We build outdoor cabinets for telecom and power sites that two companies share, each with its own keys. We need a lockable swing handle for their doors, 20,000 a year.

1. Either company's key opens the handle without touching the other's lock. Closing needs no key.
2. It takes two DIN 18252 profile half cylinders with adjustable cams, 40 or 45 mm long: barrel 17, web 10, height 33, cam radius 15, M5 fixing screw. One can be changed on site with the handle left on the door.
3. Keyholes are covered when not in use, and the closed handle takes a 1 mm seal wire.
4. Doors are 2 to 6 mm thick, hung left or right, with two 46 x 46 mm cut-outs, one 130 mm above the other between centres. Some have a 22.5 mm hole with flats at 20.1 mm in the upper place.
5. It turns our cam a quarter turn, at up to 7 N m. The cam is 4 mm thick with an 8 mm square hole and an M8 nut. The door seal pulls it into the cabinet with up to 450 N. The open handle stays where it is left.
6. It bears a 400 N pull straight out from the door, closed or open, without lasting bend.
7. Outdoor use, -30 to +80 °C, 50,000 openings, IP65, IK10, and RC2 with certified cylinders. No fixing can be reached from outside.
8. Room on the door: 70 mm wide, 30 mm above the upper centre and 40 mm below the lower. Closed, it stands out 40 mm at most. Mass with cylinders: 1.5 kg at most.
9. Factory cost aim: 22 euros without cylinders.
10. The maker is a hardware firm with presses, lathes, machining centres, moulding and die-casting machines, welding and a paint line. Its suppliers offer forging, extrusion, springs, rubber, sintering, cold heading, plating, investment casting and standard parts.

The designer's answer:

**What the loads come to**

The lever hinges at the upper cut-out, where the cam is, and its free end lies over the lower one, where the locks have room. That puts the middle of the free end 138 mm from the hinge pin. A 400 N pull there, with the lever locked by a catch 96 mm from the pin, loads the catch with 400 x 138 / 96 = 575 N.

With the lever lifted to 45 degrees, the same pull acts about 96 mm from the pin and gives 38 N m. A short heel at the hinge has to take that. It is the hardest case in the handle.

**Two cylinders through one 46 mm hole**

One above the other, two cylinders need 66 mm, so they stand side by side. With axes 24 mm apart they measure 41 mm across. The closed box that takes them through the door is 45.6 mm outside with 1.2 mm walls, so 43.2 mm inside at its mouth.

Kept wholly in front of the door, a 45 mm cylinder and its cover would stand out about 50 mm, against the 40 allowed. I put the cylinder faces 30 mm out and let the rest pass through the door. A 45 mm cylinder then ends 0.7 mm short of the box's floor.

The cylinders could sit in the fixed dish, but then each change means opening the sealed box behind the door. I carry them in the lever. Lifted, it bares one side screw per cylinder, and the cylinder draws out to the back. Each screw lug has two holes, 5 mm apart, for the two lengths.

**Either key, one catch**

A catch for each lock would need both keys, since each would hold the lever by itself. One slide serves both. Its finger hangs between the two cams, which rest pointing up. Either key turns its cam 100 degrees toward the other cylinder and pushes the finger down about 4.4 mm. The catch is 2.6 mm deep, so 1.8 mm is spare. The finger moves away from the other cam, which stays locked.

The return spring gives about 8 N with the slide drawn back. At 12 mm from the key's axis that is 0.1 N m, before friction.

For closing without a key, the slide's nose and the dish's ledge both have 25 degree ramps. They recede 1.9 and 1.3 mm, together more than the catch, so the nose always finds its way past. I leave out a deadlock unless the RC2 test calls for one. Fences on the lever shield the slide's sides, and the box behind it is closed.

**Lifting, swinging and staying put**

A torsion spring round the hinge pin starts the lever outward; the hand lifts it to 45 degrees, where its heel meets a ramp on the shaft's head. The ramp ends 10.7 mm from the pin, so the heel carries at least 38 / 0.0107 = 3.6 kN. I estimate 4.5 kN, as the contact spreads inward. The 5 mm pin then sees about 120 MPa in double shear. Bending governs: 2.25 kN a side over the 4.5 mm from mid-cheek to mid-prong gives about 820 MPa, far too much for 304. The shaft bends at 400 x 91 / 165 = 220 MPa, over annealed 304's 210.

The shaft's 8 mm square carries 7 N m at 7000 / (0.208 x 8³) = 66 MPa.

A return spring on the shaft would fight the user and wouldn't hold the lever where it is left. A disc spring under the shaft's head does two jobs instead. It presses with about 550 N, more than the seal's 450, so the shaft doesn't shift. Its friction holds the swung lever: 550 N x (6.1 + 7) mm x 0.1 = 0.7 N m, against an estimated 0.45 from the weight of the lifted lever, or about 0.65 if it sinks.

A stop washer on the square limits the swing to 90 degrees. Refitted a quarter turn on, it serves a door of the other hand.

**Metal where it is pulled, plastic where it is touched**

Dish, lever, rear cap, button and slide are zinc die castings. At 20,000 a year, milling the lever and dish from aluminium would spend the cost aim on machine time. Glass-filled polyamide is cheap, but I estimate 155 MPa in the lifted lever's arm and 210 where its hinge gussets end, which is too much for damp polyamide.

Zinc is heavy, so the dish is cored behind its flanks and the lever is a ribbed shell with 2.5 mm walls. Both need draft and an open back, and the dish's ledge is cored from behind so that the dies need no slide there. Dish, lever, cap and button are powder coated; the slide is passivated.

The cover is moulded in glass-filled polyamide. It turns 100 degrees each way to bring its window over one keyhole or the other, and one sprung ball holds it at all three places. Closed, the window looks down at blank metal, and a seal wire passes through an eye in the cover and holes in the lever. A polyamide guard on the lever's back spares the coating if the lever sinks while swung.

The shaft is cold headed in stainless steel, with a rolled thread. Its 28 mm head would waste most of a turned bar. Only fork and pin hole are machined. The stop washer is sintered and the slide's retainer is stamped.

**Two kinds of upper hole**

A boss made to fill the square cut-out wouldn't enter the 22.5 mm hole. So an M22 x 1.5 bush fits the round hole directly, and a moulded adapter fills the square one. The bush is a separate casting, staked into the dish. Threading it on the dish would swing a part that reaches 165 mm from the axis; alone, the bush is 30.6 mm across.

**Keeping the water out**

A 3 mm foam gasket in a 2 mm recess is squeezed 33%. O-rings of 1.5 mm cord, squeezed to 1.15, seal bush and shaft. Cap and adapter bear on the back of the door with their rims, so their own gaskets are squeezed 20% on any door. Rain that passes the lever leaves through a slot in the pocket's floor, then sideways to two notches in the lower rim.

**Bought parts and assembly**

Cylinders, screws, nuts, washers, spacer, O-rings, disc spring, hinge pin, ball and pads are standard.

1. Detent, cover and button go on the lever, then slide, guard and retainer, then the cylinders.
2. The shaft, with its lift spring, is pinned into the lever and takes the disc spring.
3. The bush is staked into the dish, and gasket, adapter and mounting nut follow.
4. The shaft goes through the bush and takes stop washer, spacer, washer and lock nut. The cap goes on over the lock box.

On site the door goes under adapter and cap, and the cam replaces the spacer.

**Check against the brief**

1. Either key, keyless closing: met, with 1.8 mm to spare at the catch.
2. Cylinders of 40 and 45 mm, changed on site: met, with 0.7 mm behind the longer.
3. Keyholes covered: met. Seal wire: the smallest hole is 2 mm; threading it by hand is to be tested.
4. Doors: met for both hole patterns and both hands; at 6 mm the nut keeps 3 mm of thread. Doors over 3.5 mm need M5 x 16 cap screws instead of M5 x 14.
5. Cam seat and quarter turn: met, by an 8 mm square and stops 90 degrees apart. 7 N m: met, at 66 MPa in the square against about 120 for 304. Seal pull: met, 550 N against 450. Staying put: to be tested, as it rests on greased friction: a sunk lever needs 0.09, and I assume 0.1. If it slips, the disc spring must be stronger.
6. 400 N pull: not met with the lever lifted, by the sums above, and to be tested once changed. Lifted is the critical case: it needs a thicker, hardened pin and a stronger shaft steel. The lever's pin holes may bed in slightly at their mouths, so they need more bearing area; its 210 MPa must be checked against zinc at 80 °C. Closed, slide and retainer must be worked out for 575 N.
7. Temperature, 50,000 openings, IP65, IK10 and RC2: to be tested. No screw shows from outside: met.
8. Room: met, 60 mm wide of 70, 26.5 above of 30 and 33.5 below of 40. Height: met, 34.7 mm of 40. Mass: met, 1.33 kg of 1.5.
9. Cost: not costed; it must be, against 22 euros, before release. Die casting, the headed shaft, the sintered washer and standard parts serve it.

Weak spots still open:

- Above the upper cut-out the foam laps only 1.9 mm of door; if it leaks, the dish can grow 3.5 mm upward. It also bears on the adapter's face, which is level with a 2 mm door; on doors over 2.5 mm the fitter must build that face up with foam, which isn't among the parts yet.
- The polyamide adapter will relax somewhat under its nut when hot; the clamping left must be worked out, or the adapter cast in zinc.
- At the full 7 N m and 45 degrees of lift, the hand pushes about 70 N at the lever's end, friction included, which is firm; the buyer must be asked.
- The cam's nut also holds the shaft in, so the lever must be held while the cam is changed; the fitting instructions must say so.

design.py (build123d, millimetres) builds the pieces and their assembly, and ends with product, the parts list, where each made piece names the folder of its shop programs. Its other words: bodies: what moves as one, the first standing still; joins: how the copies of a body hold; joints: a tree, each at 0 in the pose drawn; after: joints that move first; holds_by: the pair that keeps a setting, or hand, or load; flexible: thin and springy; stops: copies that meet at the end of a range; followers: pushed along until they touch; springs: their two ends; order: each copy with the way it comes from, and how far; show: about six seconds of the product at work; stands: false if it is held, hung or bolted down; mounted: what a wall, door or bench holds; set: formed after fitting; part_of: the larger machine; yearly: how many are made in a year; spec: the ratings, loads, sizes and flows of such a product; aside: pushed off its place meanwhile; tools: tool points with their payload. Part 1 of 2:

FILE: design.py
"""Double cylinder swing handle for outdoor cabinets: either of two keys frees the lever.

Pieces are drawn as seen from the front: x right, y up, z out of the door, the origin where the shaft meets the door's face.
"""
import math
from functools import cache

from build123d import *


# Door and casting
LOCK_Y, SPIGOT, DOOR = -130, 45.6, 2  # lock box and adapter enter the 46 x 46 cut-outs; drawn for the thinnest door of 2 to 6
DRAFT, SHUT_OFF, WALL, COAT_PLAY = 1, 3, 2.5, 0.2

# Dish
LENGTH, WIDTH, TOP, CORNER, BAND = 190, 60, 26.5, 5, 6.5
HEAD_Y = TOP - LENGTH + WIDTH / 2  # middle of the round foot, the lever's head and the cover
FACE_R, FACE_APEX = 1300, (-153, 29.9)  # the arc that the dish's crest and the lever's face share
CREST, CREST_Z, CREST_SLOPE = [(20.6, HEAD_Y), (22.5, -60), (23.1, -0.6)], 21.1, 7  # the flanks' upper outline, on a plane that touches that arc at the hinge
FOOT_TOP, SUNK = 29.2, 0.7
FOOT_ROWS = [(18, 29.75, 14), (FOOT_TOP, 29.6, 29.1)]  # z, half width, lower corners
SIDE_PANEL = [(24.3, HEAD_Y), (24.3, -1), (31, 12), (31, HEAD_Y)]
TOP_PANEL, TOP_PANEL_R = [(-15.7, 27), (-9.8, 21), (9.8, 21), (15.7, 27)], 24
POCKET, POCKET_TOP_R, POCKET_FOOT_R = 38.8, 20.3, 27.6
FLOOR, RECESS, RIM, LAND_R, HINGE_FILLET = 3.6, 2, 0.8, 18, 2.5
LEAD_IN, LEAD_IN_DEEP, BOX_LEAD_IN_L = 0.8, 2, 27  # chamfers that guide the lever's head and the cylinders home
BOX_WALL, BOX_FLOOR, BOX_BACK, BOX_NECK, BOX_STEP, BOX_CORNER = 1.2, -15.7, -17.2, 36, 13.5, 4  # closed lock box through the door
CAP_PITCH, CAP_BOSS, CAP_BOSS_TOP, BOX_RIB = 31, 11, -9.2, 5
CAP_SCREWS = [(0, LOCK_Y - CAP_PITCH / 2), (0, LOCK_Y + CAP_PITCH / 2)]
LEDGE_Y, LEDGE_T, LEDGE_GAP, HOOD_L, TIE_T = -92.6, 3.8, 14.5, 6.6, 3  # ledge that the slide catches, under the lever's arm
CORE_LAND, CORE_SPINE, CORE_WALL, CORE_SKIN, CORE_UNDER, CORE_RIBS = 4.5, 21.4, 1.7, 2.6, 6.5, (-14, -51, LEDGE_Y + HOOD_L - TIE_T / 2)  # cores behind the flanks
SUMP_W, SUMP_Y, DRAIN_X, DRAIN_W = 8, LOCK_Y - 28.2, 11.5, 3  # water leaves back through the floor, sideways, then down: no wire can follow it
PAD_X, PAD_D, PAD_T = 9.5, 8, 3  # rubber pads under the lever

# Bush: the threaded boss is a piece of its own, staked in, since the lathe can't swing the dish
BUSH_D, BUSH_PITCH, BUSH_NECK, BUSH_FLATS, BUSH_END = 22, 1.5, 23, 20, -14.5  # M22 x 1.5, for the adapter, or for the 22.5 hole with 20.1 flats in doors of 2 to 6
NECK_Z, BUSH_THREAD_Z, KEY_PLAY, STAKE = -0.2, -3, 0.05, 0.6  # ends of the turned diameter and of its thread, fit in the dish and staked lips
RELIEF_D, RELIEF_W = 19.7, 1.5  # the thread ends in a relief, so that the nut reaches the thinnest door without the adapter
FLANGE_D, FLANGE_Z, FLANGE_TOP, BORE = 30.6, 1.6, 4, 12
FLANGE_RING, CORD, GLAND, SQUEEZED = 25, 1.5, 2.1, 1.15  # O-rings and their grooves; the shaft's lies in the bore's mouth and keeps rain from the greased journal
STOP_T, STOP_R, STOP_LUG_R, STOP_SECTOR, SECTOR_END, SWING = 3.8, 7.9, 10, 56, -17.7, 90  # stop washer, whose lugs pass the nut and the door's hole
DISC_D, DISC_BORE, DISC_T, DISC_H = 25, 12.2, 0.7, 1.05  # disc spring DIN 2093 C, 1.6 high when free: 550 N outweigh the door seal, and their friction holds the swung lever

# Shaft
JOURNAL, HEAD_D, HEAD_Z, HEAD_TOP, FORK, SLOT, SLOT_Z = 11.9, 28, FLANGE_TOP + DISC_H, 16.2, 14, 7, 7.8
SQUARE, SQUARE_D, SQUARE_END, CAM_T, SPACER_D, SHAFT_END = 8, 10.4, -21.6, 4, 14, -33.5  # 8 mm square for a cam 4 thick, shipped with a spacer in its place
THREAD, THREAD_PITCH, WASHER_D, WASHER_T = 8, 1.25, 20, 2  # M8 for the cam's nut, 12 N m
CAM_Z = BUSH_END - STOP_T
PIN_Y, PIN_Z, PIN_D, PIN_L, EYE_WALL, LIFT = 4.5, 11.8, 5, 24, 2.5, 45
PIN_TIGHT, PIN_RUN = 4.98, 5.05  # reamed for a dowel ISO 2338 m6: tight in the shaft, free in the lever
FORK_EYE = PIN_D / 2 + EYE_WALL
COIL_WIRE, COIL_R, COIL_PITCH, COIL_TURNS, COIL_LEG, COIL_OPEN = 1.2, 4, 1.25, 4, 15, 9.7  # lift spring
COIL_Z = SLOT_Z + COIL_R + COIL_WIRE / 2  # its coil lies on the slot's floor, round the pin

# Lever
LEVER_W, LEVER_END_Y, LEVER_EDGE, BACK = 36.2, -1, 2, 14.5
HEAD_R, HEAD_FLAT_R, HEAD_FACE, HEAD_SLOPE = 26.6, 20, 32.4, 9
REBATE_R, REBATE_Z, SHOULDER = 24.8, 29.4, 1.2  # track of the cover's stop lug, and what the head's upper half gives up to swing in
CHEEK_X, CHEEK_W, CHEEK_R, HEEL, GUSSET_L, GUSSET_SLOPE, GUSSET_BLEND = 9.75, 5, 6, 5.3, 28, 19, 8
RIB, RIBS_Y = 2, (-40, -61, -82)
HEAD_CORES = [(22.6, -1.5, 10, 3.6, 90), (3.2, -10, 8.5, 4, 90), (7, -20.3, 9, 3.8, 19)]  # x, y, length, width and angle, about the head's middle
FENCE_Y, FENCE_Z, FENCE_TAPER = (-115, -90.5), 4.3, 1.3  # walls that keep a blade from the slide and lead the lever into its pocket
SEAL_HOLES, SEAL_D = (19.5, 24.4), 2.5
SEAL_FLOOR, SEAL_CROSS_Z, SEAL_CROSS_D = 26.3, 27.8, 2  # both are blind, and a cross hole joins them
GATE_W, GATE_T = 8, 3  # flat pad on which the gate is trimmed
DETENT_R, DETENT_D, DETENT_Z, BALL, BALL_Z, DIMPLE_R = 21.5, 3.2, 24.6, 3, 31.7, 2.5
BUTTON_SEAT, BUTTON_END, BUTTON_TAP, BUTTON_DRILL, HUB_Z = 20.5, 22.7, 8.9, 10, 32
GUARD_Y, GUARD_T, GUARD_COLLAR = (-62, -4), 2, 11  # plastic plate on the lever's back, which meets the dish's crest first

# Profile half cylinders DIN 18252, drawn as 30/10; a 35/10 takes the lug's second hole
CYL_X, CYL_Y, CYL_FACE, CYL_L, CYL_D, CYL_WEB, CYL_H, PLUG_D = 12, -124.4, 30, 40, 17, 10, 33, 13
CAM_MID, LONG_CAM_MID, BIT_W, BIT_R, BIT_T, KEY_TURN = 0, -5, 6.8, 15, 5, 100  # the cams' bits rest at twelve o'clock, and each key turns its own toward the other cylinder
CYL_SCREW_Y, CYL_PLAY, CYL_END_PLAY, LUG_X, LUG_R, SINK_D, SINK_DEEP = CYL_Y - 19, 0.26, 1, 20.5, 5.5, 10.2, 0.1

# Slide and what keeps it; greased on its guides, finger and nose
SLIDE_T, SLIDE_STEM, SLIDE_BAR, SLIDE_FORK, TRAVEL = 5, 6.4, 26, 13, 4.5
NOSE_W, CATCH, NOSE_LAND, NOSE_SLOPE = 12, 2.6, 1, 25
FINGER, FINGER_L, FINGER_Z, TROUGH, TROUGH_L, TROUGH_T = 5, 8, -5.5, 9, 6.5, 1.2
POSTS_Y, POST, POST_TAP, POST_DRILL, POST_CORE = (-151, -104.5, RIBS_Y[0]), 7, 10.5, 13, 12  # two for the slide, one for the scratch guard
NOSE_Y, SLIDE_FRONT = LEDGE_Y + CATCH, BACK - COAT_PLAY
SLIDE_MID, SLIDE_BACK, SPRING_SEAT = SLIDE_FRONT - SLIDE_T / 2, SLIDE_FRONT - SLIDE_T, POSTS_Y[0] + POST / 2
POST_END = SLIDE_BACK - COAT_PLAY
SLIDE_SPRING_D, SLIDE_SPRING_WIRE, SLIDE_SPRING_L = 4.5, 0.5, 12.5
DETENT_SPRING_D, DETENT_SPRING_WIRE, DETENT_SPRING_L = 2.9, 0.4, 6
RETAINER, RETAINER_T, POST_WASHER_T, M4_CLEAR = (30.6, 11), 2.5, 1, 4.5

# Cover and button
COVER_R, COVER_RIM_R, COVER_Z, COVER_RIM_Z, COVER_TOP, COVER_T, COVER_TURN = 29.6, 28, 29.6, 33.1, 34.4, 1.8, 100
SKIRT_R, LUG_ANGLE = 26.8, 12
WINDOW_R, WINDOW_ARC_R, WINDOW_ARC_Y, WINDOW_CORNER, WINDOW_BEVEL = 26, 23.5, -26.3, 3, 0.9
EYE_R, EYE = 21, [(6.5, -6), (2.5, 0)]
NOTCHES, NOTCH, NOTCH_DEEP = 60, [(0.55, -2.9), (1.1, 0.5)], 0.5
DOTS, DOT_R, DOT_D, DOT_DEEP = (38.3, 51.7, 135), 23.7, 4.5, 0.4
BUTTON_D, BUTTON_Z, BUTTON_TOP = 16, 33.6, 34.7
BUTTON_STEM, BUTTON_FLATS, BUTTON_FLATS_L, COVER_PLAY = 8, 6.4, 3, 0.25

# Behind the door: cap and adapter bear on the door with their rims, so every door squeezes their gaskets alike
CAP, CAP_WALL, CAP_BACK, M5_CLEAR = 50.5, 2.1, -20.3, 5.5
CAP_PAD, CAP_PAD_T, CAP_PAD_SLOPE = (32, 46), 2.2, 45
ADAPTER, ADAPTER_CORNER, ADAPTER_T, NUT_T = 50.5, 3, 1.7, 3.5
ADAPTER_Z, ADAPTER_SLOPE, ADAPTER_WEB, ADAPTER_POCKET, ADAPTER_RIB, ADAPTER_RIBS, COLLAR_D, DRAW = -7.5, 40, 3.6, 40.4, 2, 4, 30, 0.8
FOAM_T, SEAL_T = 3, 1  # free thicknesses: the door squeezes the foam 33%
FRAME, FRAME_W, FRAME_T, FRAME_SUNK = 48.8, 1.2, 1.5, 1.2  # gaskets of cap and adapter, squeezed 20%
KEEPER_D, KEEPER_T, KEEPER_DEEP = 8, 0.5, 1.5  # washers that keep the screws in the cap, sunk so that 2 of thread is left when a screw is undone

ON_Z = (Align.CENTER, Align.CENTER, Align.MIN)
UNDER_Z = (Align.CENTER, Align.CENTER, Align.MAX)


def drafted(plan, z0, z1, angle=DRAFT, edge=0, mode=Mode.ADD):
    """Extrudes a sketch from z0 up or down to z1, narrowing by the draft angle; edge rounds the far end."""
    start, solids = Plane((0, 0, z0), z_dir=(0, 0, z1 - z0)), []
    for face in plan.sketch.faces():
        solid = Solid.extrude(Pos(Z=z0) * face, (0, 0, z1 - z0))
        solid = solid.draft(solid.faces() - solid.faces().filter_by(Plane.XY), start, angle)
        solids.append(solid.fillet(edge, solid.faces().sort_by(Axis((0, 0, 0), start.z_dir))[-1].edges()) if edge else solid)
    add(solids, mode=mode)


def turned(*profile, mode=Mode.ADD):
    """Revolves a profile of (radius, z) points about z."""
    add(Solid.revolve(Face(Wire.make_polygon([(r, 0, z) for r, z in profile])), 360, Axis.Z), mode=mode)


def sector(middle, angle, radius=40):
    """A fan about the origin, as points."""
    turns = [math.radians(middle + angle * k / 4) for k in range(-2, 3)]
    return [(0, 0), *((radius * math.cos(a), radius * math.sin(a)) for a in turns)]


def both_sides(half):
    """An outline from its right half."""
    return [*half, *((-x, y) for x, y in reversed(half))]


def tapped_m4(thread, depth):
    """Cuts a blind M4 hole from z = 0 up."""
    turned((0, 0), (2, 0), (2, thread), (1.65, thread), (1.65, depth), (0, depth + 1), mode=Mode.SUBTRACT)


def under_face(depth=0):
    """All that lies so far under the arc of the face."""
    return Solid.make_cylinder(FACE_R - depth, 2 * WIDTH, Plane((-WIDTH, FACE_APEX[0], FACE_APEX[1] - FACE_R), (0, 0, -1), (1, 0, 0)))


def cone_z(radius, flat):
    """Height of the cone that falls away outside the flat of the lever's head and of the cover."""
    return flat - (radius - HEAD_FLAT_R) * math.tan(math.radians(HEAD_SLOPE))


def keyed(diameter, play=0):
    """Sketches the bush's section, with its four flats."""
    Circle(diameter / 2 + play)
    Rectangle(BUSH_FLATS + 2 * play, BUSH_FLATS + 2 * play, mode=Mode.INTERSECT)


def stake_lips(play=0):
    """The cone into which the corners of the bush's neck are staked."""
    neck = BUSH_NECK / 2 + play
    return Cone(neck + STAKE, neck - 0.1, STAKE + 0.1, align=ON_Z, mode=Mode.PRIVATE) & Box(BUSH_FLATS + 2 * play, BUSH_FLATS + 2 * play, 2, mode=Mode.PRIVATE)


def button_stem(play=0):
    """The button's stem, with two flats at its end."""
    with BuildPart(mode=Mode.PRIVATE) as stem:
        with Locations((0, 0, BUTTON_END)):
            Cone(BUTTON_STEM / 2 - 0.15 + play, BUTTON_STEM / 2 + play, BUTTON_Z - BUTTON_END, align=ON_Z)
            with PolarLocations(BUTTON_FLATS / 2 + play, 2):
                Box(BUTTON_STEM, BUTTON_STEM, BUTTON_FLATS_L - 2 * play, align=(Align.MIN, Align.CENTER, Align.MIN), mode=Mode.SUBTRACT)
    return stem.part


def cylinder_profile(play=0):
    """Sketches the DIN 18252 profile about the key's axis."""
    drop = CYL_H - CYL_D / 2 - CYL_WEB / 2
    with BuildSketch(mode=Mode.PRIVATE) as profile:
        Circle(CYL_D / 2 + play)
        with Locations((0, -drop / 2)):
            SlotCenterToCenter(drop, CYL_WEB + 2 * play, rotation=90)
    return profile.sketch


def lock_box(inset=0):
    """Outline of the box that takes the cylinders through the door."""
    x, neck, step = SPIGOT / 2 - inset, BOX_NECK / 2 + BOX_WALL - inset, BOX_STEP + BOX_WALL - inset
    with BuildSketch(mode=Mode.PRIVATE) as plan:
        with Locations((0, LOCK_Y)):
            Polygon(*both_sides([(x, -x), (x, step), (neck, step), (neck, x)]), align=None)
        fillet(plan.vertices().group_by(Axis.Y)[0], BOX_CORNER - inset)
        fillet(plan.vertices().filter_by_position(Axis.Y, LOCK_Y, 0), 1.5)
    return plan


def flanks(inset=0):
    """The dish above its foot: an upright band, then flanks that lean in to the crest."""
    with BuildPart(mode=Mode.PRIVATE) as body:
        with BuildSketch(mode=Mode.PRIVATE) as base:
            Polygon(*both_sides([(WIDTH / 2 - inset, HEAD_Y), (WIDTH / 2 - inset, TOP - inset)]), align=None)
            fillet(base.vertices().group_by(Axis.Y)[-1], CORNER - inset)
        drafted(base, 0, BAND)
        add(body.faces().sort_by(Axis.Z)[-1])
        with BuildSketch(Plane(Pos(Z=CREST_Z) * Rot(X=-CREST_SLOPE))):
            side = [(x - inset, y) for x, y in CREST]
            r, y = side[-1]
            with BuildLine():
                ThreePointArc(*side)
                RadiusArc(side[-1], (0.5, y + r - 0.5), 0.5 - r)
                mirror(about=Plane.YZ)
                Line((0.5, y + r - 0.5), (-0.5, y + r - 0.5))
                Line(side[0], (-side[0][0], HEAD_Y))
            make_face()
        loft(ruled=True)
    return body.part


def foot(inset=0):
    """The dish's foot: square below on the door, round under the cover."""
    with BuildPart(mode=Mode.PRIVATE) as body:
        with BuildSketch(mode=Mode.PRIVATE) as base:
            Rectangle(WIDTH - 2 * inset, WIDTH - 2 * inset)
            fillet(base.vertices().group_by(Axis.Y)[-1], WIDTH / 2 - inset - 0.5)
            fillet(base.vertices().group_by(Axis.Y)[0], CORNER - inset)
        drafted(base, 0, BAND)
        add(body.faces().sort_by(Axis.Z)[-1])
        for z, half, corner in FOOT_ROWS:
            with BuildSketch(Plane.XY.offset(z)) as row:
                Rectangle(2 * (half - inset), 2 * (half - inset))
                fillet(row.vertices().group_by(Axis.Y)[-1], half - inset - 0.5)
                fillet(row.vertices().group_by(Axis.Y)[0], corner - inset)
        loft()
    return Pos(Y=HEAD_Y) * body.part


def gasket_outline(play=0):
    """Outline of the door gasket and of its recess."""
    inset = SUNK + RIM + play
    with BuildSketch(mode=Mode.PRIVATE) as plan:
        with Locations((0, TOP - LENGTH / 2)):
            RectangleRounded(WIDTH - 2 * inset, LENGTH - 2 * inset, CORNER - inset)
    return plan


def ledge_core():
    """The hollow under the ledge; it opens the hood's front, where the dies shut on each other."""
    with BuildPart(mode=Mode.PRIVATE) as core:
        with Locations((0, LEDGE_Y + CATCH / 2, BACK)):
            Box(LEDGE_GAP, CATCH + 2, BACK - RECESS, align=UNDER_Z)
        draft(core.faces() - core.faces().filter_by(Plane.XY), Plane.XY.offset(BACK), SHUT_OFF)
        fillet(core.edges().filter_by_position(Axis.Y, LEDGE_Y, 0).filter_by_position(Axis.Z, RECESS + 1, BACK + 1), 0.4)
    return core.part


def flank_cores():
    """The hollows that even out the dish's flanks and corners, inside the gasket's land."""
    with BuildSketch(mode=Mode.PRIVATE) as plan:
        with Locations((0, TOP - LENGTH / 2)):
            Rectangle(WIDTH - 2 * CORE_LAND, LENGTH - 2 * CORE_LAND)
            Rectangle(CORE_SPINE, LENGTH, mode=Mode.SUBTRACT)
        Rectangle(POCKET + 2 * CORE_WALL - 0.8, -HEAD_Y, align=(Align.CENTER, Align.MAX), mode=Mode.SUBTRACT)
        Circle(POCKET_TOP_R + CORE_WALL, mode=Mode.SUBTRACT)
        with Locations((0, HEAD_Y)):
            Circle(POCKET_FOOT_R + CORE_WALL, mode=Mode.SUBTRACT)
        with Locations(*[(0, y) for y in CORE_RIBS]):
            Rectangle(WIDTH, WALL, mode=Mode.SUBTRACT)
        fillet(plan.vertices(), 1)
    with BuildPart(mode=Mode.PRIVATE) as cores:
        drafted(plan, RECESS, FOOT_TOP - CORE_UNDER, 1.5)
        add(under_face(CORE_UNDER), mode=Mode.INTERSECT)
        add(flanks(CORE_SKIN) + foot(CORE_SKIN - 0.3), mode=Mode.INTERSECT)
    return cores.part


def drain_cores():
    """The two notches in the dish's lower rim."""
    with BuildPart(mode=Mode.PRIVATE) as cores:
        with BuildSketch(mode=Mode.PRIVATE) as plan:
            with Locations((-DRAIN_X, TOP - LENGTH), (DRAIN_X, TOP - LENGTH)):
                Rectangle(DRAIN_W, 4)
        drafted(plan, 0, RECESS, SHUT_OFF)
    return cores.part

@cache
def dish_casting():
    with BuildPart() as panels:  # sunk into both flanks and the top
        with BuildSketch(mode=Mode.PRIVATE) as plan:
            Polygon(*TOP_PANEL, align=None)
            Circle(TOP_PANEL_R, mode=Mode.SUBTRACT)
            Polygon(*SIDE_PANEL[::-1], align=None)
            mirror(about=Plane.YZ)
        drafted(plan, FOOT_TOP, 0, 0.5)
        add(flanks(SUNK), mode=Mode.SUBTRACT)
    with BuildPart() as recess:  # for the gasket, round the bush's land and the lock box
        drafted(gasket_outline(), 0, RECESS, 3)
        Cone(LAND_R, LAND_R + 0.1, RECESS, align=ON_Z, mode=Mode.SUBTRACT)
    with BuildPart() as dish:
        add(flanks())
        add(panels.part, mode=Mode.SUBTRACT)
        add(under_face(), mode=Mode.INTERSECT)
        split(bisect_by=Plane.XY.offset(FOOT_TOP), keep=Keep.BOTTOM)
        add(foot())
        add(recess.part, mode=Mode.SUBTRACT)
        # Pocket for the lever, wider round the hinge and at the foot
        with BuildSketch(mode=Mode.PRIVATE) as plan:
            Rectangle(POCKET, -HEAD_Y, align=(Align.CENTER, Align.MAX))
        drafted(plan, FOOT_TOP, FLOOR, edge=0.5, mode=Mode.SUBTRACT)
        for y, radius, edge in ((0, POCKET_TOP_R, HINGE_FILLET), (HEAD_Y, POCKET_FOOT_R, 0.5)):
            with BuildSketch(mode=Mode.PRIVATE) as plan:
                with Locations((0, y)):
                    Circle(radius)
            drafted(plan, FOOT_TOP, FLOOR, edge=edge, mode=Mode.SUBTRACT)
        with Locations((0, HEAD_Y, FOOT_TOP)):
            Cone(POCKET_FOOT_R - 0.1, POCKET_FOOT_R + LEAD_IN, LEAD_IN_DEEP, align=UNDER_Z, mode=Mode.SUBTRACT)
        # Seat and keyed hole for the bush
        with Locations((0, 0, FLANGE_Z)):
            Cone(FLANGE_D / 2 + 0.3, FLANGE_D / 2 + 0.4, FLOOR - FLANGE_Z, align=ON_Z, mode=Mode.SUBTRACT)
        with BuildSketch():
            keyed(BUSH_NECK, KEY_PLAY)
        extrude(amount=FLANGE_Z, mode=Mode.SUBTRACT)
        add(stake_lips(KEY_PLAY), mode=Mode.SUBTRACT)
        # Lock box, with the bosses for the cap's screws on a rib from wall to wall
        drafted(lock_box(), RECESS, BOX_BACK, edge=1)
        drafted(lock_box(BOX_WALL), FLOOR + 0.5, BOX_FLOOR, edge=0.5, mode=Mode.SUBTRACT)
        with BuildSketch(Plane.XZ.offset(-HEAD_Y)):
            Polygon(*both_sides([(SPIGOT / 2 - BOX_WALL - 0.1, RECESS), (SPIGOT / 2 - BOX_WALL + LEAD_IN, FLOOR)]), align=None)
        extrude(amount=BOX_LEAD_IN_L / 2, both=True, mode=Mode.SUBTRACT)
        with BuildSketch(mode=Mode.PRIVATE) as plan:
            with Locations((0, LOCK_Y)):
                Rectangle(CAP_BOSS, SPIGOT - 1.5 * BOX_WALL)
                Rectangle(CAP_BOSS, CAP_PITCH, mode=Mode.SUBTRACT)
                Rectangle(BOX_RIB, CAP_PITCH)
            with Locations(*CAP_SCREWS):
                Circle(CAP_BOSS / 2)
        drafted(plan, BOX_FLOOR, CAP_BOSS_TOP)
        with Locations(*[(x, y, BOX_BACK) for x, y in CAP_SCREWS]):
            Cone(1.85, 1.6, CAP_BOSS_TOP - BOX_BACK, align=ON_Z, mode=Mode.SUBTRACT)
        # Ledge for the slide's nose: a hood, cored from behind and tied to both flanks, with a ramp on its edge
        with BuildSketch(mode=Mode.PRIVATE) as plan:
            lean = (BACK - FLOOR) * math.tan(math.radians(SHUT_OFF))
            with Locations((0, LEDGE_Y + HOOD_L / 2)):
                RectangleRounded(LEDGE_GAP + 2 * (WALL + lean), HOOD_L + 2 * lean, 1.3)
        with BuildPart():
            drafted(plan, FLOOR, BACK + LEDGE_T, SHUT_OFF, 0.3)
            split(bisect_by=Plane(Pos(0, LEDGE_Y, BACK + NOSE_LAND) * Rot(X=-90 - NOSE_SLOPE)))
        with BuildSketch(mode=Mode.PRIVATE) as plan:
            with Locations((0, CORE_RIBS[-1])):
                Rectangle(POCKET + 1, TIE_T)
        drafted(plan, FLOOR, BACK - 1, edge=0.5)
        add([ledge_core(), flank_cores()], mode=Mode.SUBTRACT)
        # Drain: a slot in the floor at the pocket's lowest point, and two notches in the rim, off to its sides
        with BuildSketch(Plane.XY.offset(RECESS)):
            with Locations((0, HEAD_Y)):
                Circle(POCKET_FOOT_R - 0.5)
            with Locations((0, SUMP_Y)):
                Rectangle(SUMP_W, SUMP_W, align=(Align.CENTER, Align.MAX), mode=Mode.INTERSECT)
        extrude(amount=FLOOR + 0.5 - RECESS, mode=Mode.SUBTRACT)
        add(drain_cores(), mode=Mode.SUBTRACT)
    return dish.part


def make_dish():
    with BuildPart() as dish:
        add(dish_casting())
        with Locations(*[(x, y, BOX_BACK) for x, y in CAP_SCREWS]):
            Cylinder(2.5, CAP_BOSS_TOP - BOX_BACK, align=ON_Z, mode=Mode.SUBTRACT)  # M5
    return dish.part


@cache
def lever_casting():
    inside, post, seat = LEVER_W - 2 * WALL, POSTS_Y[1], CYL_FACE + CYL_END_PLAY
    with BuildPart() as room:  # the ribbed hollow of the arm; behind the cheeks a solid heel ends the lift
        with BuildSketch(mode=Mode.PRIVATE) as plan:
            with Locations((0, LEVER_END_Y)):
                Circle(inside / 2)
                Rectangle(inside, LEVER_END_Y - CYL_Y - 3, align=(Align.CENTER, Align.MAX))
            with Locations((0, PIN_Y + HEEL)):
                Rectangle(LEVER_W, LEVER_W, align=(Align.CENTER, Align.MIN), mode=Mode.SUBTRACT)
            with Locations((-CYL_X, CYL_Y), (CYL_X, CYL_Y)):
                Circle(CYL_D / 2 + 2, mode=Mode.SUBTRACT)
            with Locations(*[(0, y) for y in (*RIBS_Y, post)]):
                Rectangle(LEVER_W, RIB, mode=Mode.SUBTRACT)
            with Locations((-CHEEK_X, 0), (CHEEK_X, 0)):
                Polygon(*both_sides([(RIB / 2, RIBS_Y[-1]), (CHEEK_W / 2, PIN_Y - GUSSET_L), (CHEEK_W / 2, PIN_Y + HEEL)]), align=None, mode=Mode.SUBTRACT)
            with Locations(*[(0, y) for y in POSTS_Y[1:]]):
                Rectangle(POST, POST, mode=Mode.SUBTRACT)
            with Locations((0, post)):
                Rectangle(RIB + 0.5, post - HEAD_Y - DETENT_R, align=(Align.CENTER, Align.MAX), mode=Mode.SUBTRACT)
            with Locations((0, HEAD_Y + DETENT_R)):
                Circle(DETENT_D / 2 + 1.1, mode=Mode.SUBTRACT)
            fillet(plan.vertices(), 0.9)
        drafted(plan, BACK, FOOT_TOP - 1, 1.5)
        add(under_face(WALL), mode=Mode.INTERSECT)
        fillet([edge for pocket in room.solids() for edge in pocket.faces().sort_by(Axis.Z)[-1].edges()], 0.45)
    with BuildPart() as lever:
        with BuildSketch(mode=Mode.PRIVATE) as outline:
            with Locations((0, LEVER_END_Y)):
                Circle(LEVER_W / 2)
                Rectangle(LEVER_W, LEVER_END_Y - HEAD_Y - 10, align=(Align.CENTER, Align.MAX))
        drafted(outline, BACK, HEAD_FACE)
        add(under_face(), mode=Mode.INTERSECT)
        fillet(lever.faces().sort_by(Axis.Z)[-1].edges(), LEVER_EDGE)
        # Round head, with the track for the cover's stop lug
        with BuildPart():
            with Locations((0, HEAD_Y)):
                turned((0, BACK), (HEAD_R, BACK), (HEAD_R - 0.3, cone_z(HEAD_R - 0.3, HEAD_FACE)), (HEAD_FLAT_R, HEAD_FACE), (0, HEAD_FACE))
            with Locations((0, HEAD_Y - SHOULDER, BACK)):
                Cone(HEAD_R + 0.2, HEAD_R - 0.1, HEAD_FACE - BACK, align=ON_Z, mode=Mode.INTERSECT)
        with BuildSketch(mode=Mode.PRIVATE) as plan:
            with Locations((0, HEAD_Y)):
                Rectangle(HEAD_R + 0.1, GATE_W, align=(Align.MIN, Align.CENTER))
        drafted(plan, BACK, BACK + GATE_T)
        with BuildSketch(Plane.XY.offset(REBATE_Z)):
            with Locations((0, HEAD_Y)):
                Polygon(*sector(90, 2 * COVER_TURN + LUG_ANGLE), align=None)
                Circle(REBATE_R, mode=Mode.SUBTRACT)
        extrude(amount=HEAD_FACE - REBATE_Z, mode=Mode.SUBTRACT)
        add(room.part, mode=Mode.SUBTRACT)
        # Hinge cheeks: each eye runs out in a gusset along its rib, and in another under the heel
        with BuildSketch(mode=Mode.PRIVATE) as plan:
            with Locations((-CHEEK_X, PIN_Y), (CHEEK_X, PIN_Y)):
                Rectangle(CHEEK_W, 2 * GUSSET_L)
        with BuildPart(mode=Mode.PRIVATE) as cheeks:
            drafted(plan, BACK, 0)
            for slope in (-GUSSET_SLOPE, LIFT):
                split(bisect_by=Plane(Pos(0, PIN_Y, PIN_Z) * Rot(X=slope) * Pos(Z=-CHEEK_R)))
            fillet(cheeks.edges().filter_by(Axis.X).group_by(Axis.Z)[0], CHEEK_R)
            drafted(outline, BACK, 0, mode=Mode.INTERSECT)
        add(cheeks.part)
        fillet(lever.edges(Select.LAST).filter_by(Axis.X).filter_by(lambda edge: edge.is_interior).group_by(Axis.Y)[0], GUSSET_BLEND)
        # Seats and screw lugs of the cylinders; the keyholes bare the whole barrel, for a key's shoulder
        with BuildSketch(mode=Mode.PRIVATE) as plan:
            with Locations((-CYL_X, CYL_Y), (CYL_X, CYL_Y)):
                add(cylinder_profile(CYL_PLAY))
        drafted(plan, BACK, seat, 0.5, mode=Mode.SUBTRACT)
        with Locations((-CYL_X, CYL_Y, seat), (CYL_X, CYL_Y, seat)):
            Cone(CYL_D / 2, CYL_D / 2 + 0.1, HEAD_FACE - seat, align=ON_Z, mode=Mode.SUBTRACT)
        inner = CYL_X + CYL_WEB / 2 + CYL_PLAY
        with BuildSketch(mode=Mode.PRIVATE) as plan:
            with Locations(*[(s * (inner + LUG_X) / 2, CYL_SCREW_Y) for s in (-1, 1)]):
                Rectangle(LUG_X - inner, 2 * LUG_R + 0.3)
        with BuildPart(mode=Mode.PRIVATE) as lugs:
            drafted(plan, BACK, LONG_CAM_MID - LUG_R, 0.5)
            fillet(lugs.edges().filter_by(Axis.X).group_by(Axis.Z)[0], LUG_R - 0.3)
        add(lugs.part)
        # Cores round the cylinders
        with BuildSketch(mode=Mode.PRIVATE) as plan:
            for x, y, length, width, angle in HEAD_CORES:
                with Locations((x, HEAD_Y + y)):
                    SlotOverall(length, width, rotation=angle)
            mirror(about=Plane.YZ)
        drafted(plan, BACK, REBATE_Z - 2, 2, 0.6, Mode.SUBTRACT)
        # Fences beside the slide's bar
        with BuildSketch(mode=Mode.PRIVATE) as plan:
            with Locations(*[(s * (LEVER_W - WALL) / 2, sum(FENCE_Y) / 2) for s in (-1, 1)]):
                Rectangle(WALL, FENCE_Y[1] - FENCE_Y[0])
        with BuildPart():
            drafted(plan, BACK, FENCE_Z, 0.5)
            with BuildSketch(Plane.XZ):
                Polygon(*both_sides([(LEVER_W / 2 - FENCE_TAPER, FENCE_Z), (LEVER_W / 2, BACK)]), align=None)
            extrude(amount=LENGTH, both=True, mode=Mode.INTERSECT)
        # Posts, cored for their screws
        with BuildSketch(mode=Mode.PRIVATE) as plan:
            with Locations(*[(0, y) for y in POSTS_Y]):
                RectangleRounded(POST, POST, 1.5)
        drafted(plan, BACK, POST_END, 0.5)
        with Locations(*[(0, y, POST_END) for y in POSTS_Y]):
            Cone(1.55, 1.3, POST_CORE, align=ON_Z, mode=Mode.SUBTRACT)
        # Detent pocket, button seat and seal holes, the outer one open to the rim
        with Locations((0, HEAD_Y + DETENT_R, DETENT_Z)):
            Cone(DETENT_D / 2 - 0.05, DETENT_D / 2 + 0.1, HEAD_FACE - DETENT_Z, align=ON_Z, mode=Mode.SUBTRACT)
        with Locations((0, HEAD_Y)):
            hub = BUTTON_D / 2 + 0.7
            turned((0, BACK), (4.15, BACK), (4, BUTTON_SEAT), (M4_CLEAR / 2, BUTTON_SEAT), (M4_CLEAR / 2, HUB_Z), (hub, HUB_Z), (hub + 0.1, HEAD_FACE), (0, HEAD_FACE), mode=Mode.SUBTRACT)
        add(Pos(Y=HEAD_Y) * button_stem(COAT_PLAY), mode=Mode.SUBTRACT)
        with BuildSketch(mode=Mode.PRIVATE) as plan:
            with Locations((0, HEAD_Y - SEAL_HOLES[0])):
                Circle(SEAL_D / 2)
            with Locations((0, HEAD_Y - SEAL_HOLES[1] + SEAL_D / 2)):
                RectangleRounded(SEAL_D + 1.3, 2 * SEAL_D, 0.5, align=(Align.CENTER, Align.MAX))
        drafted(plan, HEAD_FACE, SEAL_FLOOR, mode=Mode.SUBTRACT)
    return lever.part


def make_lever():
    with BuildPart() as lever:
        add(lever_casting())
        with Locations(*[(0, y, POST_END) for y in POSTS_Y]):
            tapped_m4(POST_TAP, POST_DRILL)
        with Locations(Pos(0, PIN_Y, PIN_Z) * Rot(Y=90)):
            Cylinder(PIN_RUN / 2, LEVER_W, mode=Mode.SUBTRACT)
        with Locations(*[Pos(s * LUG_X, CYL_SCREW_Y, z) * Rot(Y=s * 90) for s in (-1, 1) for z in (CAM_MID, LONG_CAM_MID)]):
            CounterSinkHole(M5_CLEAR / 2, SINK_D / 2, 4, 90)
        with Locations(Pos(0, HEAD_Y - SEAL_HOLES[0], SEAL_CROSS_Z) * Rot(X=90)):
            Cylinder(SEAL_CROSS_D / 2, SEAL_HOLES[1] - SEAL_HOLES[0], align=ON_Z, mode=Mode.SUBTRACT)
    return lever.part


def make_scratch_guard():
    low, high = GUARD_Y
    with BuildPart() as guard:
        with BuildSketch(mode=Mode.PRIVATE) as plan:
            with Locations((0, (low + high) / 2)):
                Rectangle(LEVER_W, high - low)
            with Locations((0, PIN_Y - GUSSET_L - 1)):
                Rectangle(2 * CHEEK_X + CHEEK_W + 0.8, GUSSET_L, align=(Align.CENTER, Align.MIN), mode=Mode.SUBTRACT)
            fillet(plan.vertices(), 1.5)
        drafted(plan, BACK, BACK - GUARD_T, edge=0.8)
        with BuildSketch(mode=Mode.PRIVATE) as plan:
            with Locations((0, POSTS_Y[2])):
                RectangleRounded(GUARD_COLLAR, GUARD_COLLAR, 3)
        drafted(plan, BACK - GUARD_T, POST_END)
        fillet(guard.faces().filter_by(Plane.XY).sort_by(Axis.Z)[1].inner_wires().edges(), 0.6)
        with BuildSketch(mode=Mode.PRIVATE) as plan:
            with Locations((0, POSTS_Y[2])):
                RectangleRounded(POST + 0.4, POST + 0.4, 1.5)
        drafted(plan, POST_END, BACK, 0.5, mode=Mode.SUBTRACT)
    return guard.part


def make_cover():
    under = COVER_TOP - COVER_T
    rim_lean = math.degrees(math.atan2(COVER_R - COVER_RIM_R, COVER_RIM_Z - COVER_Z - 0.6))
    with BuildPart() as cover:
        hub, seat = BUTTON_STEM / 2 + 0.2, BUTTON_D / 2 + 0.2
        turned((hub, HUB_Z), (seat - 0.1, HUB_Z), (seat + 0.2, under), (HEAD_FLAT_R, under), (SKIRT_R - 0.1, cone_z(SKIRT_R - 0.1, under)), (SKIRT_R, COVER_Z), (COVER_R, COVER_Z),
               (COVER_R - 0.05, COVER_Z + 0.6), (COVER_RIM_R, COVER_RIM_Z), (HEAD_FLAT_R, COVER_TOP), (seat, COVER_TOP), (seat, BUTTON_Z - COVER_PLAY), (hub, BUTTON_Z - COVER_PLAY))
        fillet(cover.edges().filter_by(GeomType.CIRCLE).filter_by(lambda edge: abs(edge.radius - SKIRT_R + 0.1) < 0.01), 0.45)
        # Window, with the eye for a seal wire
        with BuildSketch(mode=Mode.PRIVATE) as window:
            Circle(WINDOW_R)
            with Locations((0, WINDOW_ARC_Y)):
                Circle(WINDOW_ARC_R, mode=Mode.INTERSECT)
            fillet(window.vertices(), WINDOW_CORNER)
            with Locations((0, -EYE_R)):
                Polygon(*both_sides(EYE), align=None, mode=Mode.SUBTRACT)
            fillet(window.vertices().filter_by_position(Axis.Y, -EYE_R - 0.1, -EYE_R + 0.1), WINDOW_CORNER)
            Circle(seat, mode=Mode.SUBTRACT)
        extrude(Pos(Z=COVER_Z) * window.sketch, amount=COVER_TOP - COVER_Z, mode=Mode.SUBTRACT)
        rim = cover.edges(Select.NEW).filter_by(lambda edge: abs((edge @ 0.5).Z - min(COVER_TOP, cone_z(math.hypot(*tuple(edge @ 0.5)[:2]), COVER_TOP))) < 0.1)
        chamfer(rim, WINDOW_BEVEL)
        with Locations((0, -SEAL_HOLES[1], COVER_TOP)):
            Hole(SEAL_D / 2, COVER_TOP - COVER_Z)
        # Grip notches round the rim; one dot for the first key, two for the second
        with BuildSketch(*[Rot(Z=360 * k / NOTCHES) * Pos(0, -COVER_RIM_R, COVER_RIM_Z) * Rot(X=90 - rim_lean) for k in range(NOTCHES)]) as notch:
            Polygon(*both_sides(NOTCH), align=None)
            fillet(notch.vertices().group_by(Axis.Y)[0], 0.5)
        extrude(amount=NOTCH_DEEP, both=True, mode=Mode.SUBTRACT)
        with Locations(*[Rot(Z=a) * Pos(DOT_R, 0, cone_z(DOT_R, COVER_TOP) - DOT_DEEP) * Rot(Y=HEAD_SLOPE) for a in DOTS]):
            Cone(DOT_D / 2 - 0.1, DOT_D / 2 + 0.15, 1, align=ON_Z, mode=Mode.SUBTRACT)
        # Stop lug and three detent dimples
        with BuildSketch(Plane.XY.offset(COVER_Z)):
            Circle(SKIRT_R + 0.2)
            Circle(REBATE_R + 0.3, mode=Mode.SUBTRACT)
            Polygon(*sector(90, LUG_ANGLE), align=None, mode=Mode.INTERSECT)
        extrude(amount=under - COVER_Z)
        with Locations(*[Rot(Z=a) * Pos(0, DETENT_R, BALL_Z + BALL / 2 - DIMPLE_R) * Rot(X=90) for a in (-COVER_TURN, 0, COVER_TURN)]):
            Sphere(DIMPLE_R, mode=Mode.SUBTRACT)
    return cover.part


def button_casting():
    with BuildPart() as button:
        with Locations((0, 0, BUTTON_Z)):
            Cone(BUTTON_D / 2, BUTTON_D / 2 - 0.05, BUTTON_TOP - BUTTON_Z, align=ON_Z)
        fillet(button.edges().sort_by(Axis.Z)[-1], 0.3)
        add(button_stem())
        with Locations((0, 0, BUTTON_END)):
            Cone(1.5, 1.3, HEAD_FACE - BUTTON_END, align=ON_Z, mode=Mode.SUBTRACT)
    return button.part


def make_button():
    with BuildPart() as button:
        add(button_casting())
        with Locations((0, 0, BUTTON_END)):
            tapped_m4(BUTTON_TAP, BUTTON_DRILL)
    return button.part

def make_slide():
    """Either cam presses its finger down, which draws its nose from under the ledge."""
    low, high, _ = POSTS_Y
    fork, stem, bar, nose = SLIDE_FORK / 2, SLIDE_STEM / 2, SLIDE_BAR / 2, NOSE_W / 2
    waist = [(fork, -9), (stem, -4), (stem, 9), (8, 13), (bar, 13.7)]  # passes between the cylinders
    past_level = math.radians(KEY_TURN - 90)  # the bit's flank pushes within 12 degrees of square
    finger_y = CYL_Y + TRAVEL - CYL_X * math.tan(past_level) - (BIT_T + FINGER) / 2 / math.cos(past_level)
    with BuildPart() as slide:
        with BuildSketch(mode=Mode.PRIVATE) as plan:
            Polygon(*both_sides([(fork, low - 2), *((x, CYL_Y + y) for x, y in waist), (bar, LEDGE_Y - 1), (nose, LEDGE_Y - 1), (nose, NOSE_Y)]), align=None)
            with Locations((0, low + TRAVEL / 2), (0, high + TRAVEL / 2)):
                RectangleRounded(POST + 0.4, POST + TRAVEL, 1.2, mode=Mode.SUBTRACT)
            with Locations((0, SPRING_SEAT)):
                Rectangle(SLIDE_SPRING_D + 0.6, SLIDE_SPRING_L, align=(Align.CENTER, Align.MIN), mode=Mode.SUBTRACT)
        drafted(plan, SLIDE_BACK, SLIDE_FRONT, 0.5)
        split(bisect_by=Plane(Pos(0, NOSE_Y, SLIDE_FRONT - NOSE_LAND) * Rot(X=90 - NOSE_SLOPE)))
        # Finger, and the floor of the spring's trough
        with BuildSketch(mode=Mode.PRIVATE) as plan:
            with Locations((0, finger_y + (FINGER - FINGER_L) / 2)):
                SlotOverall(FINGER_L, FINGER, rotation=90)
        drafted(plan, SLIDE_BACK, FINGER_Z, 0.5, 0.5)
        fillet([edge for edge in slide.edges().filter_by_position(Axis.Z, SLIDE_BACK - 0.01, SLIDE_BACK + 0.01) if edge.is_interior], 0.5)
        with BuildSketch(mode=Mode.PRIVATE) as plan:
            with Locations((0, SPRING_SEAT + SLIDE_SPRING_L + 1.5)):
                RectangleRounded(TROUGH, TROUGH_L, 1, align=(Align.CENTER, Align.MAX))
        drafted(plan, SLIDE_BACK, SLIDE_BACK - TROUGH_T, 3)
    return slide.part


def make_retainer():
    """Holds the slide's bar to the lever and meets the pads; the fences keep it from turning."""
    with BuildPart() as retainer:
        with BuildSketch():
            RectangleRounded(*RETAINER, 1.5)
            Circle(M4_CLEAR / 2, mode=Mode.SUBTRACT)
        extrude(amount=RETAINER_T)
    return retainer.part


def ramp(y):
    """A point on the plane in which the lifted lever's back lies."""
    lift = math.radians(LIFT)
    return y, PIN_Z + (BACK - PIN_Z) / math.cos(lift) - (y - PIN_Y) * math.tan(lift)


def shaft_profile(thread_d=THREAD):
    """Radius and height of the shaft's corners, from its tip up."""
    r, head, tip = JOURNAL / 2, HEAD_D / 2, thread_d / 2
    return [(0, SHAFT_END), (tip - 0.7, SHAFT_END), (tip, SHAFT_END + 0.9), (tip, SQUARE_END), (SQUARE_D / 2, SQUARE_END), (SQUARE_D / 2, BUSH_END), (r - 0.2, BUSH_END), (r, BUSH_END + 0.5),
            (r, HEAD_Z - 0.15), (r + 0.15, HEAD_Z), (head - 0.3, HEAD_Z), (head, HEAD_Z + 0.3), (head, HEAD_TOP), (0, HEAD_TOP)]


def make_shaft():
    head = HEAD_D / 2
    with BuildPart() as shaft:
        turned(*shaft_profile())
        # Square for the stop washer and the cam
        with Locations(*[Rot(Z=a) * Pos(SQUARE / 2, 0, SQUARE_END) for a in range(0, 360, 90)]):
            Box(head, HEAD_D, BUSH_END - SQUARE_END, align=(Align.MIN, Align.CENTER, Align.MIN), mode=Mode.SUBTRACT)
        # Fork: flats for the lever's cheeks, slot for the spring, bevel on the eye, ramp for the heel
        Box(FORK, 2 * HEAD_D, LENGTH, mode=Mode.INTERSECT)
        with Locations((0, 0, SLOT_Z)):
            Box(SLOT, 2 * HEAD_D, HEAD_TOP, align=ON_Z, mode=Mode.SUBTRACT)
        with Locations(Pos(0, PIN_Y, PIN_Z) * Rot(X=-LIFT) * Pos(Z=FORK_EYE)):
            Box(HEAD_D, HEAD_D, head, align=ON_Z, mode=Mode.SUBTRACT)
        with BuildSketch(Plane.YZ):
            Polygon((PIN_Y + FORK_EYE, HEAD_TOP), ramp(PIN_Y + FORK_EYE), ramp(head + 1), (head + 1, HEAD_TOP), align=None)
        extrude(amount=head, both=True, mode=Mode.SUBTRACT)
        with Locations(Pos(0, PIN_Y, PIN_Z) * Rot(Y=90)):
            Cylinder(PIN_TIGHT / 2, HEAD_D, mode=Mode.SUBTRACT)
    return shaft.part


def bush_casting():
    with BuildPart() as bush:
        turned((0, FLANGE_Z), (FLANGE_D / 2, FLANGE_Z), (FLANGE_D / 2 - 0.05, FLANGE_TOP), (0, FLANGE_TOP))
        r = FLANGE_RING / 2
        turned((r, FLANGE_Z), (r + GLAND, FLANGE_Z), (r + GLAND - 0.05, FLANGE_Z + SQUEEZED), (r + 0.05, FLANGE_Z + SQUEEZED), mode=Mode.SUBTRACT)
        with BuildSketch(mode=Mode.PRIVATE) as plan:
            keyed(BUSH_NECK)
        drafted(plan, FLANGE_Z, SECTOR_END, 0.5)
        with BuildSketch(mode=Mode.PRIVATE) as plan:  # leaves the two sectors that stop the shaft
            with PolarLocations(0, 2):
                Polygon(*sector(0, 180 - STOP_SECTOR), align=None)
            Circle(STOP_R + 0.25)
        drafted(plan, SECTOR_END, BUSH_END, 0.6, mode=Mode.SUBTRACT)
        r, floor = JOURNAL / 2 + SQUEEZED, FLANGE_TOP - GLAND
        turned((0, BUSH_END), (BORE / 2 - 0.6, BUSH_END), (BORE / 2 - 0.3, floor), (r, floor), (r, FLANGE_TOP - 0.4), (r + 0.25, FLANGE_TOP), (0, FLANGE_TOP), mode=Mode.SUBTRACT)
    return bush.part


def bush_blank():
    r, end = BUSH_D / 2, SECTOR_END
    with BuildPart() as bush:
        add(bush_casting())
        turned((r - 1, end), (r + 1, end), (r + 1, NECK_Z + 1), (r, NECK_Z), (r, end + 1), mode=Mode.SUBTRACT)
        root, shoulder = RELIEF_D / 2, BUSH_THREAD_Z + RELIEF_W
        turned((root, BUSH_THREAD_Z), (r + 1, BUSH_THREAD_Z), (r + 1, shoulder), (root, shoulder), mode=Mode.SUBTRACT)
        Cylinder(BORE / 2, 4 * BORE, mode=Mode.SUBTRACT)
    return bush.part


def make_bush():
    with BuildPart() as bush:
        add([bush_blank(), stake_lips()])
        Cylinder(BORE / 2, 4 * BORE, mode=Mode.SUBTRACT)
    return bush.part


def make_stop_washer():
    """Its two lugs end the swing; set a quarter turn on, it serves a door of the other hand."""
    with BuildPart() as washer:
        with BuildSketch() as plan:
            with PolarLocations(0, 2):
                Polygon(*sector(-SWING / 2, 180 - STOP_SECTOR - SWING), align=None)
            Circle(STOP_LUG_R, mode=Mode.INTERSECT)
            Circle(STOP_R)
            fillet(plan.vertices(), 0.3)
            RectangleRounded(SQUARE + 0.1, SQUARE + 0.1, 0.8, mode=Mode.SUBTRACT)
        extrude(amount=STOP_T)
    return washer.part


def make_lift_spring():
    """Torsion spring about z; its first leg runs along -x."""
    turns = COIL_TURNS + (180 - COIL_OPEN) / 360
    with BuildPart() as spring:
        with BuildLine() as wire:
            coil = add(Rot(Z=-90) * Pos(Z=-turns * COIL_PITCH / 2) * Edge.make_helix(COIL_PITCH, turns * COIL_PITCH, COIL_R)).edge()
            first = PolarLine(coil @ 0, COIL_LEG, direction=(-1, 0, 0))
            PolarLine(coil @ 1, COIL_LEG, direction=Vector(-1, 0).rotate(Axis.Z, -COIL_OPEN))
        with BuildSketch(Plane(first @ 1, z_dir=first % 1)):
            Circle(COIL_WIRE / 2)
        sweep(path=wire.wire())
    return spring.part


def frame_outline(inset=0):
    """Outline of the gasket of cap and adapter; its tight corners stay outside those of the cut-out."""
    with BuildSketch(mode=Mode.PRIVATE) as plan:
        RectangleRounded(FRAME - 2 * inset, FRAME - 2 * inset, 1.7 - inset)
    return plan


def make_rear_cap():
    floor, seat = CAP_BACK + CAP_WALL, CAP_BACK - CAP_PAD_T
    with BuildPart() as cap:
        with BuildSketch(mode=Mode.PRIVATE) as plan:
            RectangleRounded(CAP, CAP, 2)
        drafted(plan, -DOOR, CAP_BACK, 0.5, 1.2)
        with BuildSketch(mode=Mode.PRIVATE) as plan:
            RectangleRounded(*CAP_PAD, 5)
        drafted(plan, CAP_BACK, seat, CAP_PAD_SLOPE)
        with BuildSketch(mode=Mode.PRIVATE) as plan:
            RectangleRounded(CAP - 2 * CAP_WALL, CAP - 2 * CAP_WALL, 1.5)
        drafted(plan, -DOOR, floor, edge=0.8, mode=Mode.SUBTRACT)
        drafted(frame_outline(-0.05), -DOOR, -DOOR - FRAME_SUNK, 2, 0.3, Mode.SUBTRACT)
        with Locations(*[(x, y - LOCK_Y, floor) for x, y in CAP_SCREWS]):
            Cone(M5_CLEAR / 2, M5_CLEAR / 2 + 0.15, floor - seat, align=UNDER_Z, mode=Mode.SUBTRACT)
            Cone(KEEPER_D / 2 + 0.3, KEEPER_D / 2 + 0.4, KEEPER_DEEP, align=UNDER_Z, mode=Mode.SUBTRACT)
    return cap.part


def make_adapter():
    """Fits the bush to a 46 x 46 cut-out; its nut takes 4 N m."""
    with BuildPart() as adapter:
        with BuildSketch(mode=Mode.PRIVATE) as plan:
            RectangleRounded(ADAPTER, ADAPTER, ADAPTER_CORNER)
        drafted(plan, -DOOR, -DOOR - ADAPTER_T, 2)
        add(adapter.faces().sort_by(Axis.Z)[0])
        with BuildSketch(Plane.XY.offset(ADAPTER_Z)):
            side = ADAPTER - 2 * (-DOOR - ADAPTER_T - ADAPTER_Z) / math.tan(math.radians(ADAPTER_SLOPE))
            RectangleRounded(side, side, ADAPTER_CORNER)
        loft()
        drafted(frame_outline(-0.05), -DOOR, -DOOR - FRAME_SUNK, 2, 0.3, Mode.SUBTRACT)
        # Spigot: its face lies level with the door and widens the foam's seat; its middle is sunk, so that the nut always draws on the door
        with BuildSketch(mode=Mode.PRIVATE) as plan:
            RectangleRounded(SPIGOT, SPIGOT, 2)
        drafted(plan, -DOOR - FRAME_SUNK, 0)
        Cone(LAND_R + 0.5, LAND_R + 0.6, DRAW, align=UNDER_Z, mode=Mode.SUBTRACT)
        with BuildSketch(mode=Mode.PRIVATE) as plan:  # pockets between the ribs
            Rectangle(ADAPTER_POCKET, ADAPTER_POCKET)
            Circle(COLLAR_D / 2, mode=Mode.SUBTRACT)
            with PolarLocations(0, ADAPTER_RIBS, 90 / ADAPTER_RIBS, 180):
                Rectangle(2 * ADAPTER, ADAPTER_RIB, mode=Mode.SUBTRACT)
            fillet(plan.vertices(), 0.9)
        drafted(plan, ADAPTER_Z, -ADAPTER_WEB, edge=0.5, mode=Mode.SUBTRACT)
        Cone(BUSH_D / 2 + 0.1, BUSH_D / 2 + 0.2, -ADAPTER_Z, align=UNDER_Z, mode=Mode.SUBTRACT)
    return adapter.part


def make_door_gasket():
    with BuildPart() as gasket:
        with BuildSketch():
            add(gasket_outline(0.1).sketch)
            Circle(LAND_R + 0.3, mode=Mode.SUBTRACT)
            with Locations((0, LOCK_Y)):
                RectangleRounded(SPIGOT + 0.8, SPIGOT + 0.8, 3, mode=Mode.SUBTRACT)
            with Locations((0, SUMP_Y + 0.5)):
                RectangleRounded(2 * DRAIN_X + DRAIN_W + 2, SUMP_W, 1, align=(Align.CENTER, Align.MAX), mode=Mode.SUBTRACT)
        extrude(amount=FOAM_T)
    return gasket.part


def make_frame_gasket():
    with BuildPart() as gasket:
        extrude(frame_outline().sketch - frame_outline(FRAME_W).sketch, amount=FRAME_T)
        fillet(gasket.edges().group_by(Axis.Z)[-1], 0.45)
    return gasket.part


def make_ring(bore, outer, height):
    """Washers, and coil springs at their fitted length."""
    with BuildPart() as ring:
        turned((bore / 2, 0), (outer / 2, 0), (outer / 2, height), (bore / 2, height))
    return ring.part


def make_slide_spring():
    return make_ring(SLIDE_SPRING_D - 2 * SLIDE_SPRING_WIRE, SLIDE_SPRING_D, SLIDE_SPRING_L)


def make_detent_spring():
    return make_ring(DETENT_SPRING_D - 2 * DETENT_SPRING_WIRE, DETENT_SPRING_D, DETENT_SPRING_L)


# Bought parts
def make_cylinder_body():
    with BuildPart() as body:
        extrude(Pos(Z=CYL_FACE) * cylinder_profile(), amount=-CYL_L)
        with Locations((0, 0, CYL_FACE)):
            Cylinder(PLUG_D / 2, CYL_L, align=UNDER_Z, mode=Mode.SUBTRACT)
        with Locations((0, 0, CAM_MID)):
            Cylinder(BIT_R + 0.3, BIT_W + 0.2, mode=Mode.SUBTRACT)
        with Locations(Pos(0, CYL_SCREW_Y - CYL_Y, CAM_MID) * Rot(Y=90)):
            Cylinder(2.5, CYL_WEB, mode=Mode.SUBTRACT)  # M5
    return body.part


def make_cylinder_plug():
    with BuildPart() as plug:
        with Locations((0, 0, CYL_FACE - 0.1)):
            Cylinder(PLUG_D / 2 - 0.05, CYL_L - 0.1, align=UNDER_Z)
        with Locations((0, -2, CYL_FACE)):
            Box(2, 7.5, 25, align=UNDER_Z, mode=Mode.SUBTRACT)  # keyway
        with BuildSketch(Plane.XY.offset(CAM_MID)):
            Rectangle(BIT_T, BIT_R + 1, align=(Align.CENTER, Align.MIN))
            Circle(BIT_R, mode=Mode.INTERSECT)
            Circle(CYL_D / 2 - 0.1)
        extrude(amount=BIT_W / 2, both=True)
    return plug.part


def make_button_screw(d, length, head, height, key):
    """ISO 7380."""
    with BuildPart() as screw:
        with BuildSketch(Plane.XZ):
            with BuildLine():
                Polyline((0.39 * d, height), (0, height), (0, -length), (0.38 * d, -length), (d / 2, 0.12 * d - length), (d / 2, 0), (head / 2, 0), (head / 2, 0.15 * height))
                RadiusArc((head / 2, 0.15 * height), (0.39 * d, height), -0.55 * head)
            make_face()
        revolve()
        with BuildSketch(Plane.XY.offset(height)):
            RegularPolygon(key / 2, 6, major_radius=False)
        extrude(amount=-0.6 * height, mode=Mode.SUBTRACT)
    return screw.part


def make_cylinder_screw():
    """DIN 965 M5 x 12."""
    with BuildPart() as screw:
        turned((0, 0), (4.6, 0), (4.6, -0.4), (2.5, -2.5), (2.5, -11.5), (2, -12), (0, -12))
        with PolarLocations(0, 2, angular_range=180):
            Box(4.6, 1, 2, align=UNDER_Z, mode=Mode.SUBTRACT)
    return screw.part


def make_nut(flats, hexagon, *profile):
    with BuildPart() as nut:
        turned(*profile)
        with BuildSketch():
            Circle(flats)
            RegularPolygon(flats / 2, 6, major_radius=False, mode=Mode.SUBTRACT)
        extrude(amount=hexagon, mode=Mode.SUBTRACT)
    return nut.part


def make_mounting_nut():
    return make_nut(27, NUT_T, (11.3, 0), (15.7, 0), (15.7, NUT_T - 1.4), (13.2, NUT_T), (11.3, NUT_T), (11, NUT_T - 0.3), (11, 0.3))


def make_lock_nut():
    """DIN 985 M8."""
    return make_nut(13, 5.6, (4, 0), (6.4, 0), (7.6, 0.7), (7.6, 5), (6.4, 5.6), (6.4, 7), (6.1, 7.7), (5.4, 8), (4, 8))


def make_disc_spring():
    with BuildPart() as disc:
        turned((DISC_D / 2, 0), (DISC_D / 2, DISC_T), (DISC_BORE / 2, DISC_H), (DISC_BORE / 2, DISC_H - DISC_T))
    return disc.part


def make_hinge_pin():
    with BuildPart() as pin:
        Cylinder(PIN_D / 2, PIN_L, align=ON_Z)
        chamfer(pin.edges().filter_by(GeomType.CIRCLE), 0.5)
    return pin.part


def make_o_ring(bore):
    with BuildPart() as ring:
        Torus((bore + CORD) / 2, CORD / 2)
    return ring.part


def make_ball():
    with BuildPart() as ball:
        Sphere(BALL / 2)
    return ball.part


def make_pad():
    with BuildPart() as pad:
        turned((0, 0), (PAD_D / 2, 0), (PAD_D / 2 - 0.65, -PAD_T), (0, -PAD_T))
    return pad.part


ON_DOOR = Location(Plane((0, 0, LENGTH - TOP), x_dir=(0, -1, 0), z_dir=(-1, 0, 0)))
BACKWARD = Rot(X=180)


def place(x=0, y=0, z=0):
    return ON_DOOR * Pos(x, y, z)


def point(x=0, y=0, z=0):
    return list(place(x, y, z).position)


if __name__ == "__main__":
    m4_screw, m5_screw = make_button_screw(4, 10, 7.6, 2.2, 2.5), make_button_screw(5, 14, 9.5, 2.75, 3)
    cylinder_body, plug, cylinder_screw = make_cylinder_body(), make_cylinder_plug(), make_cylinder_screw()
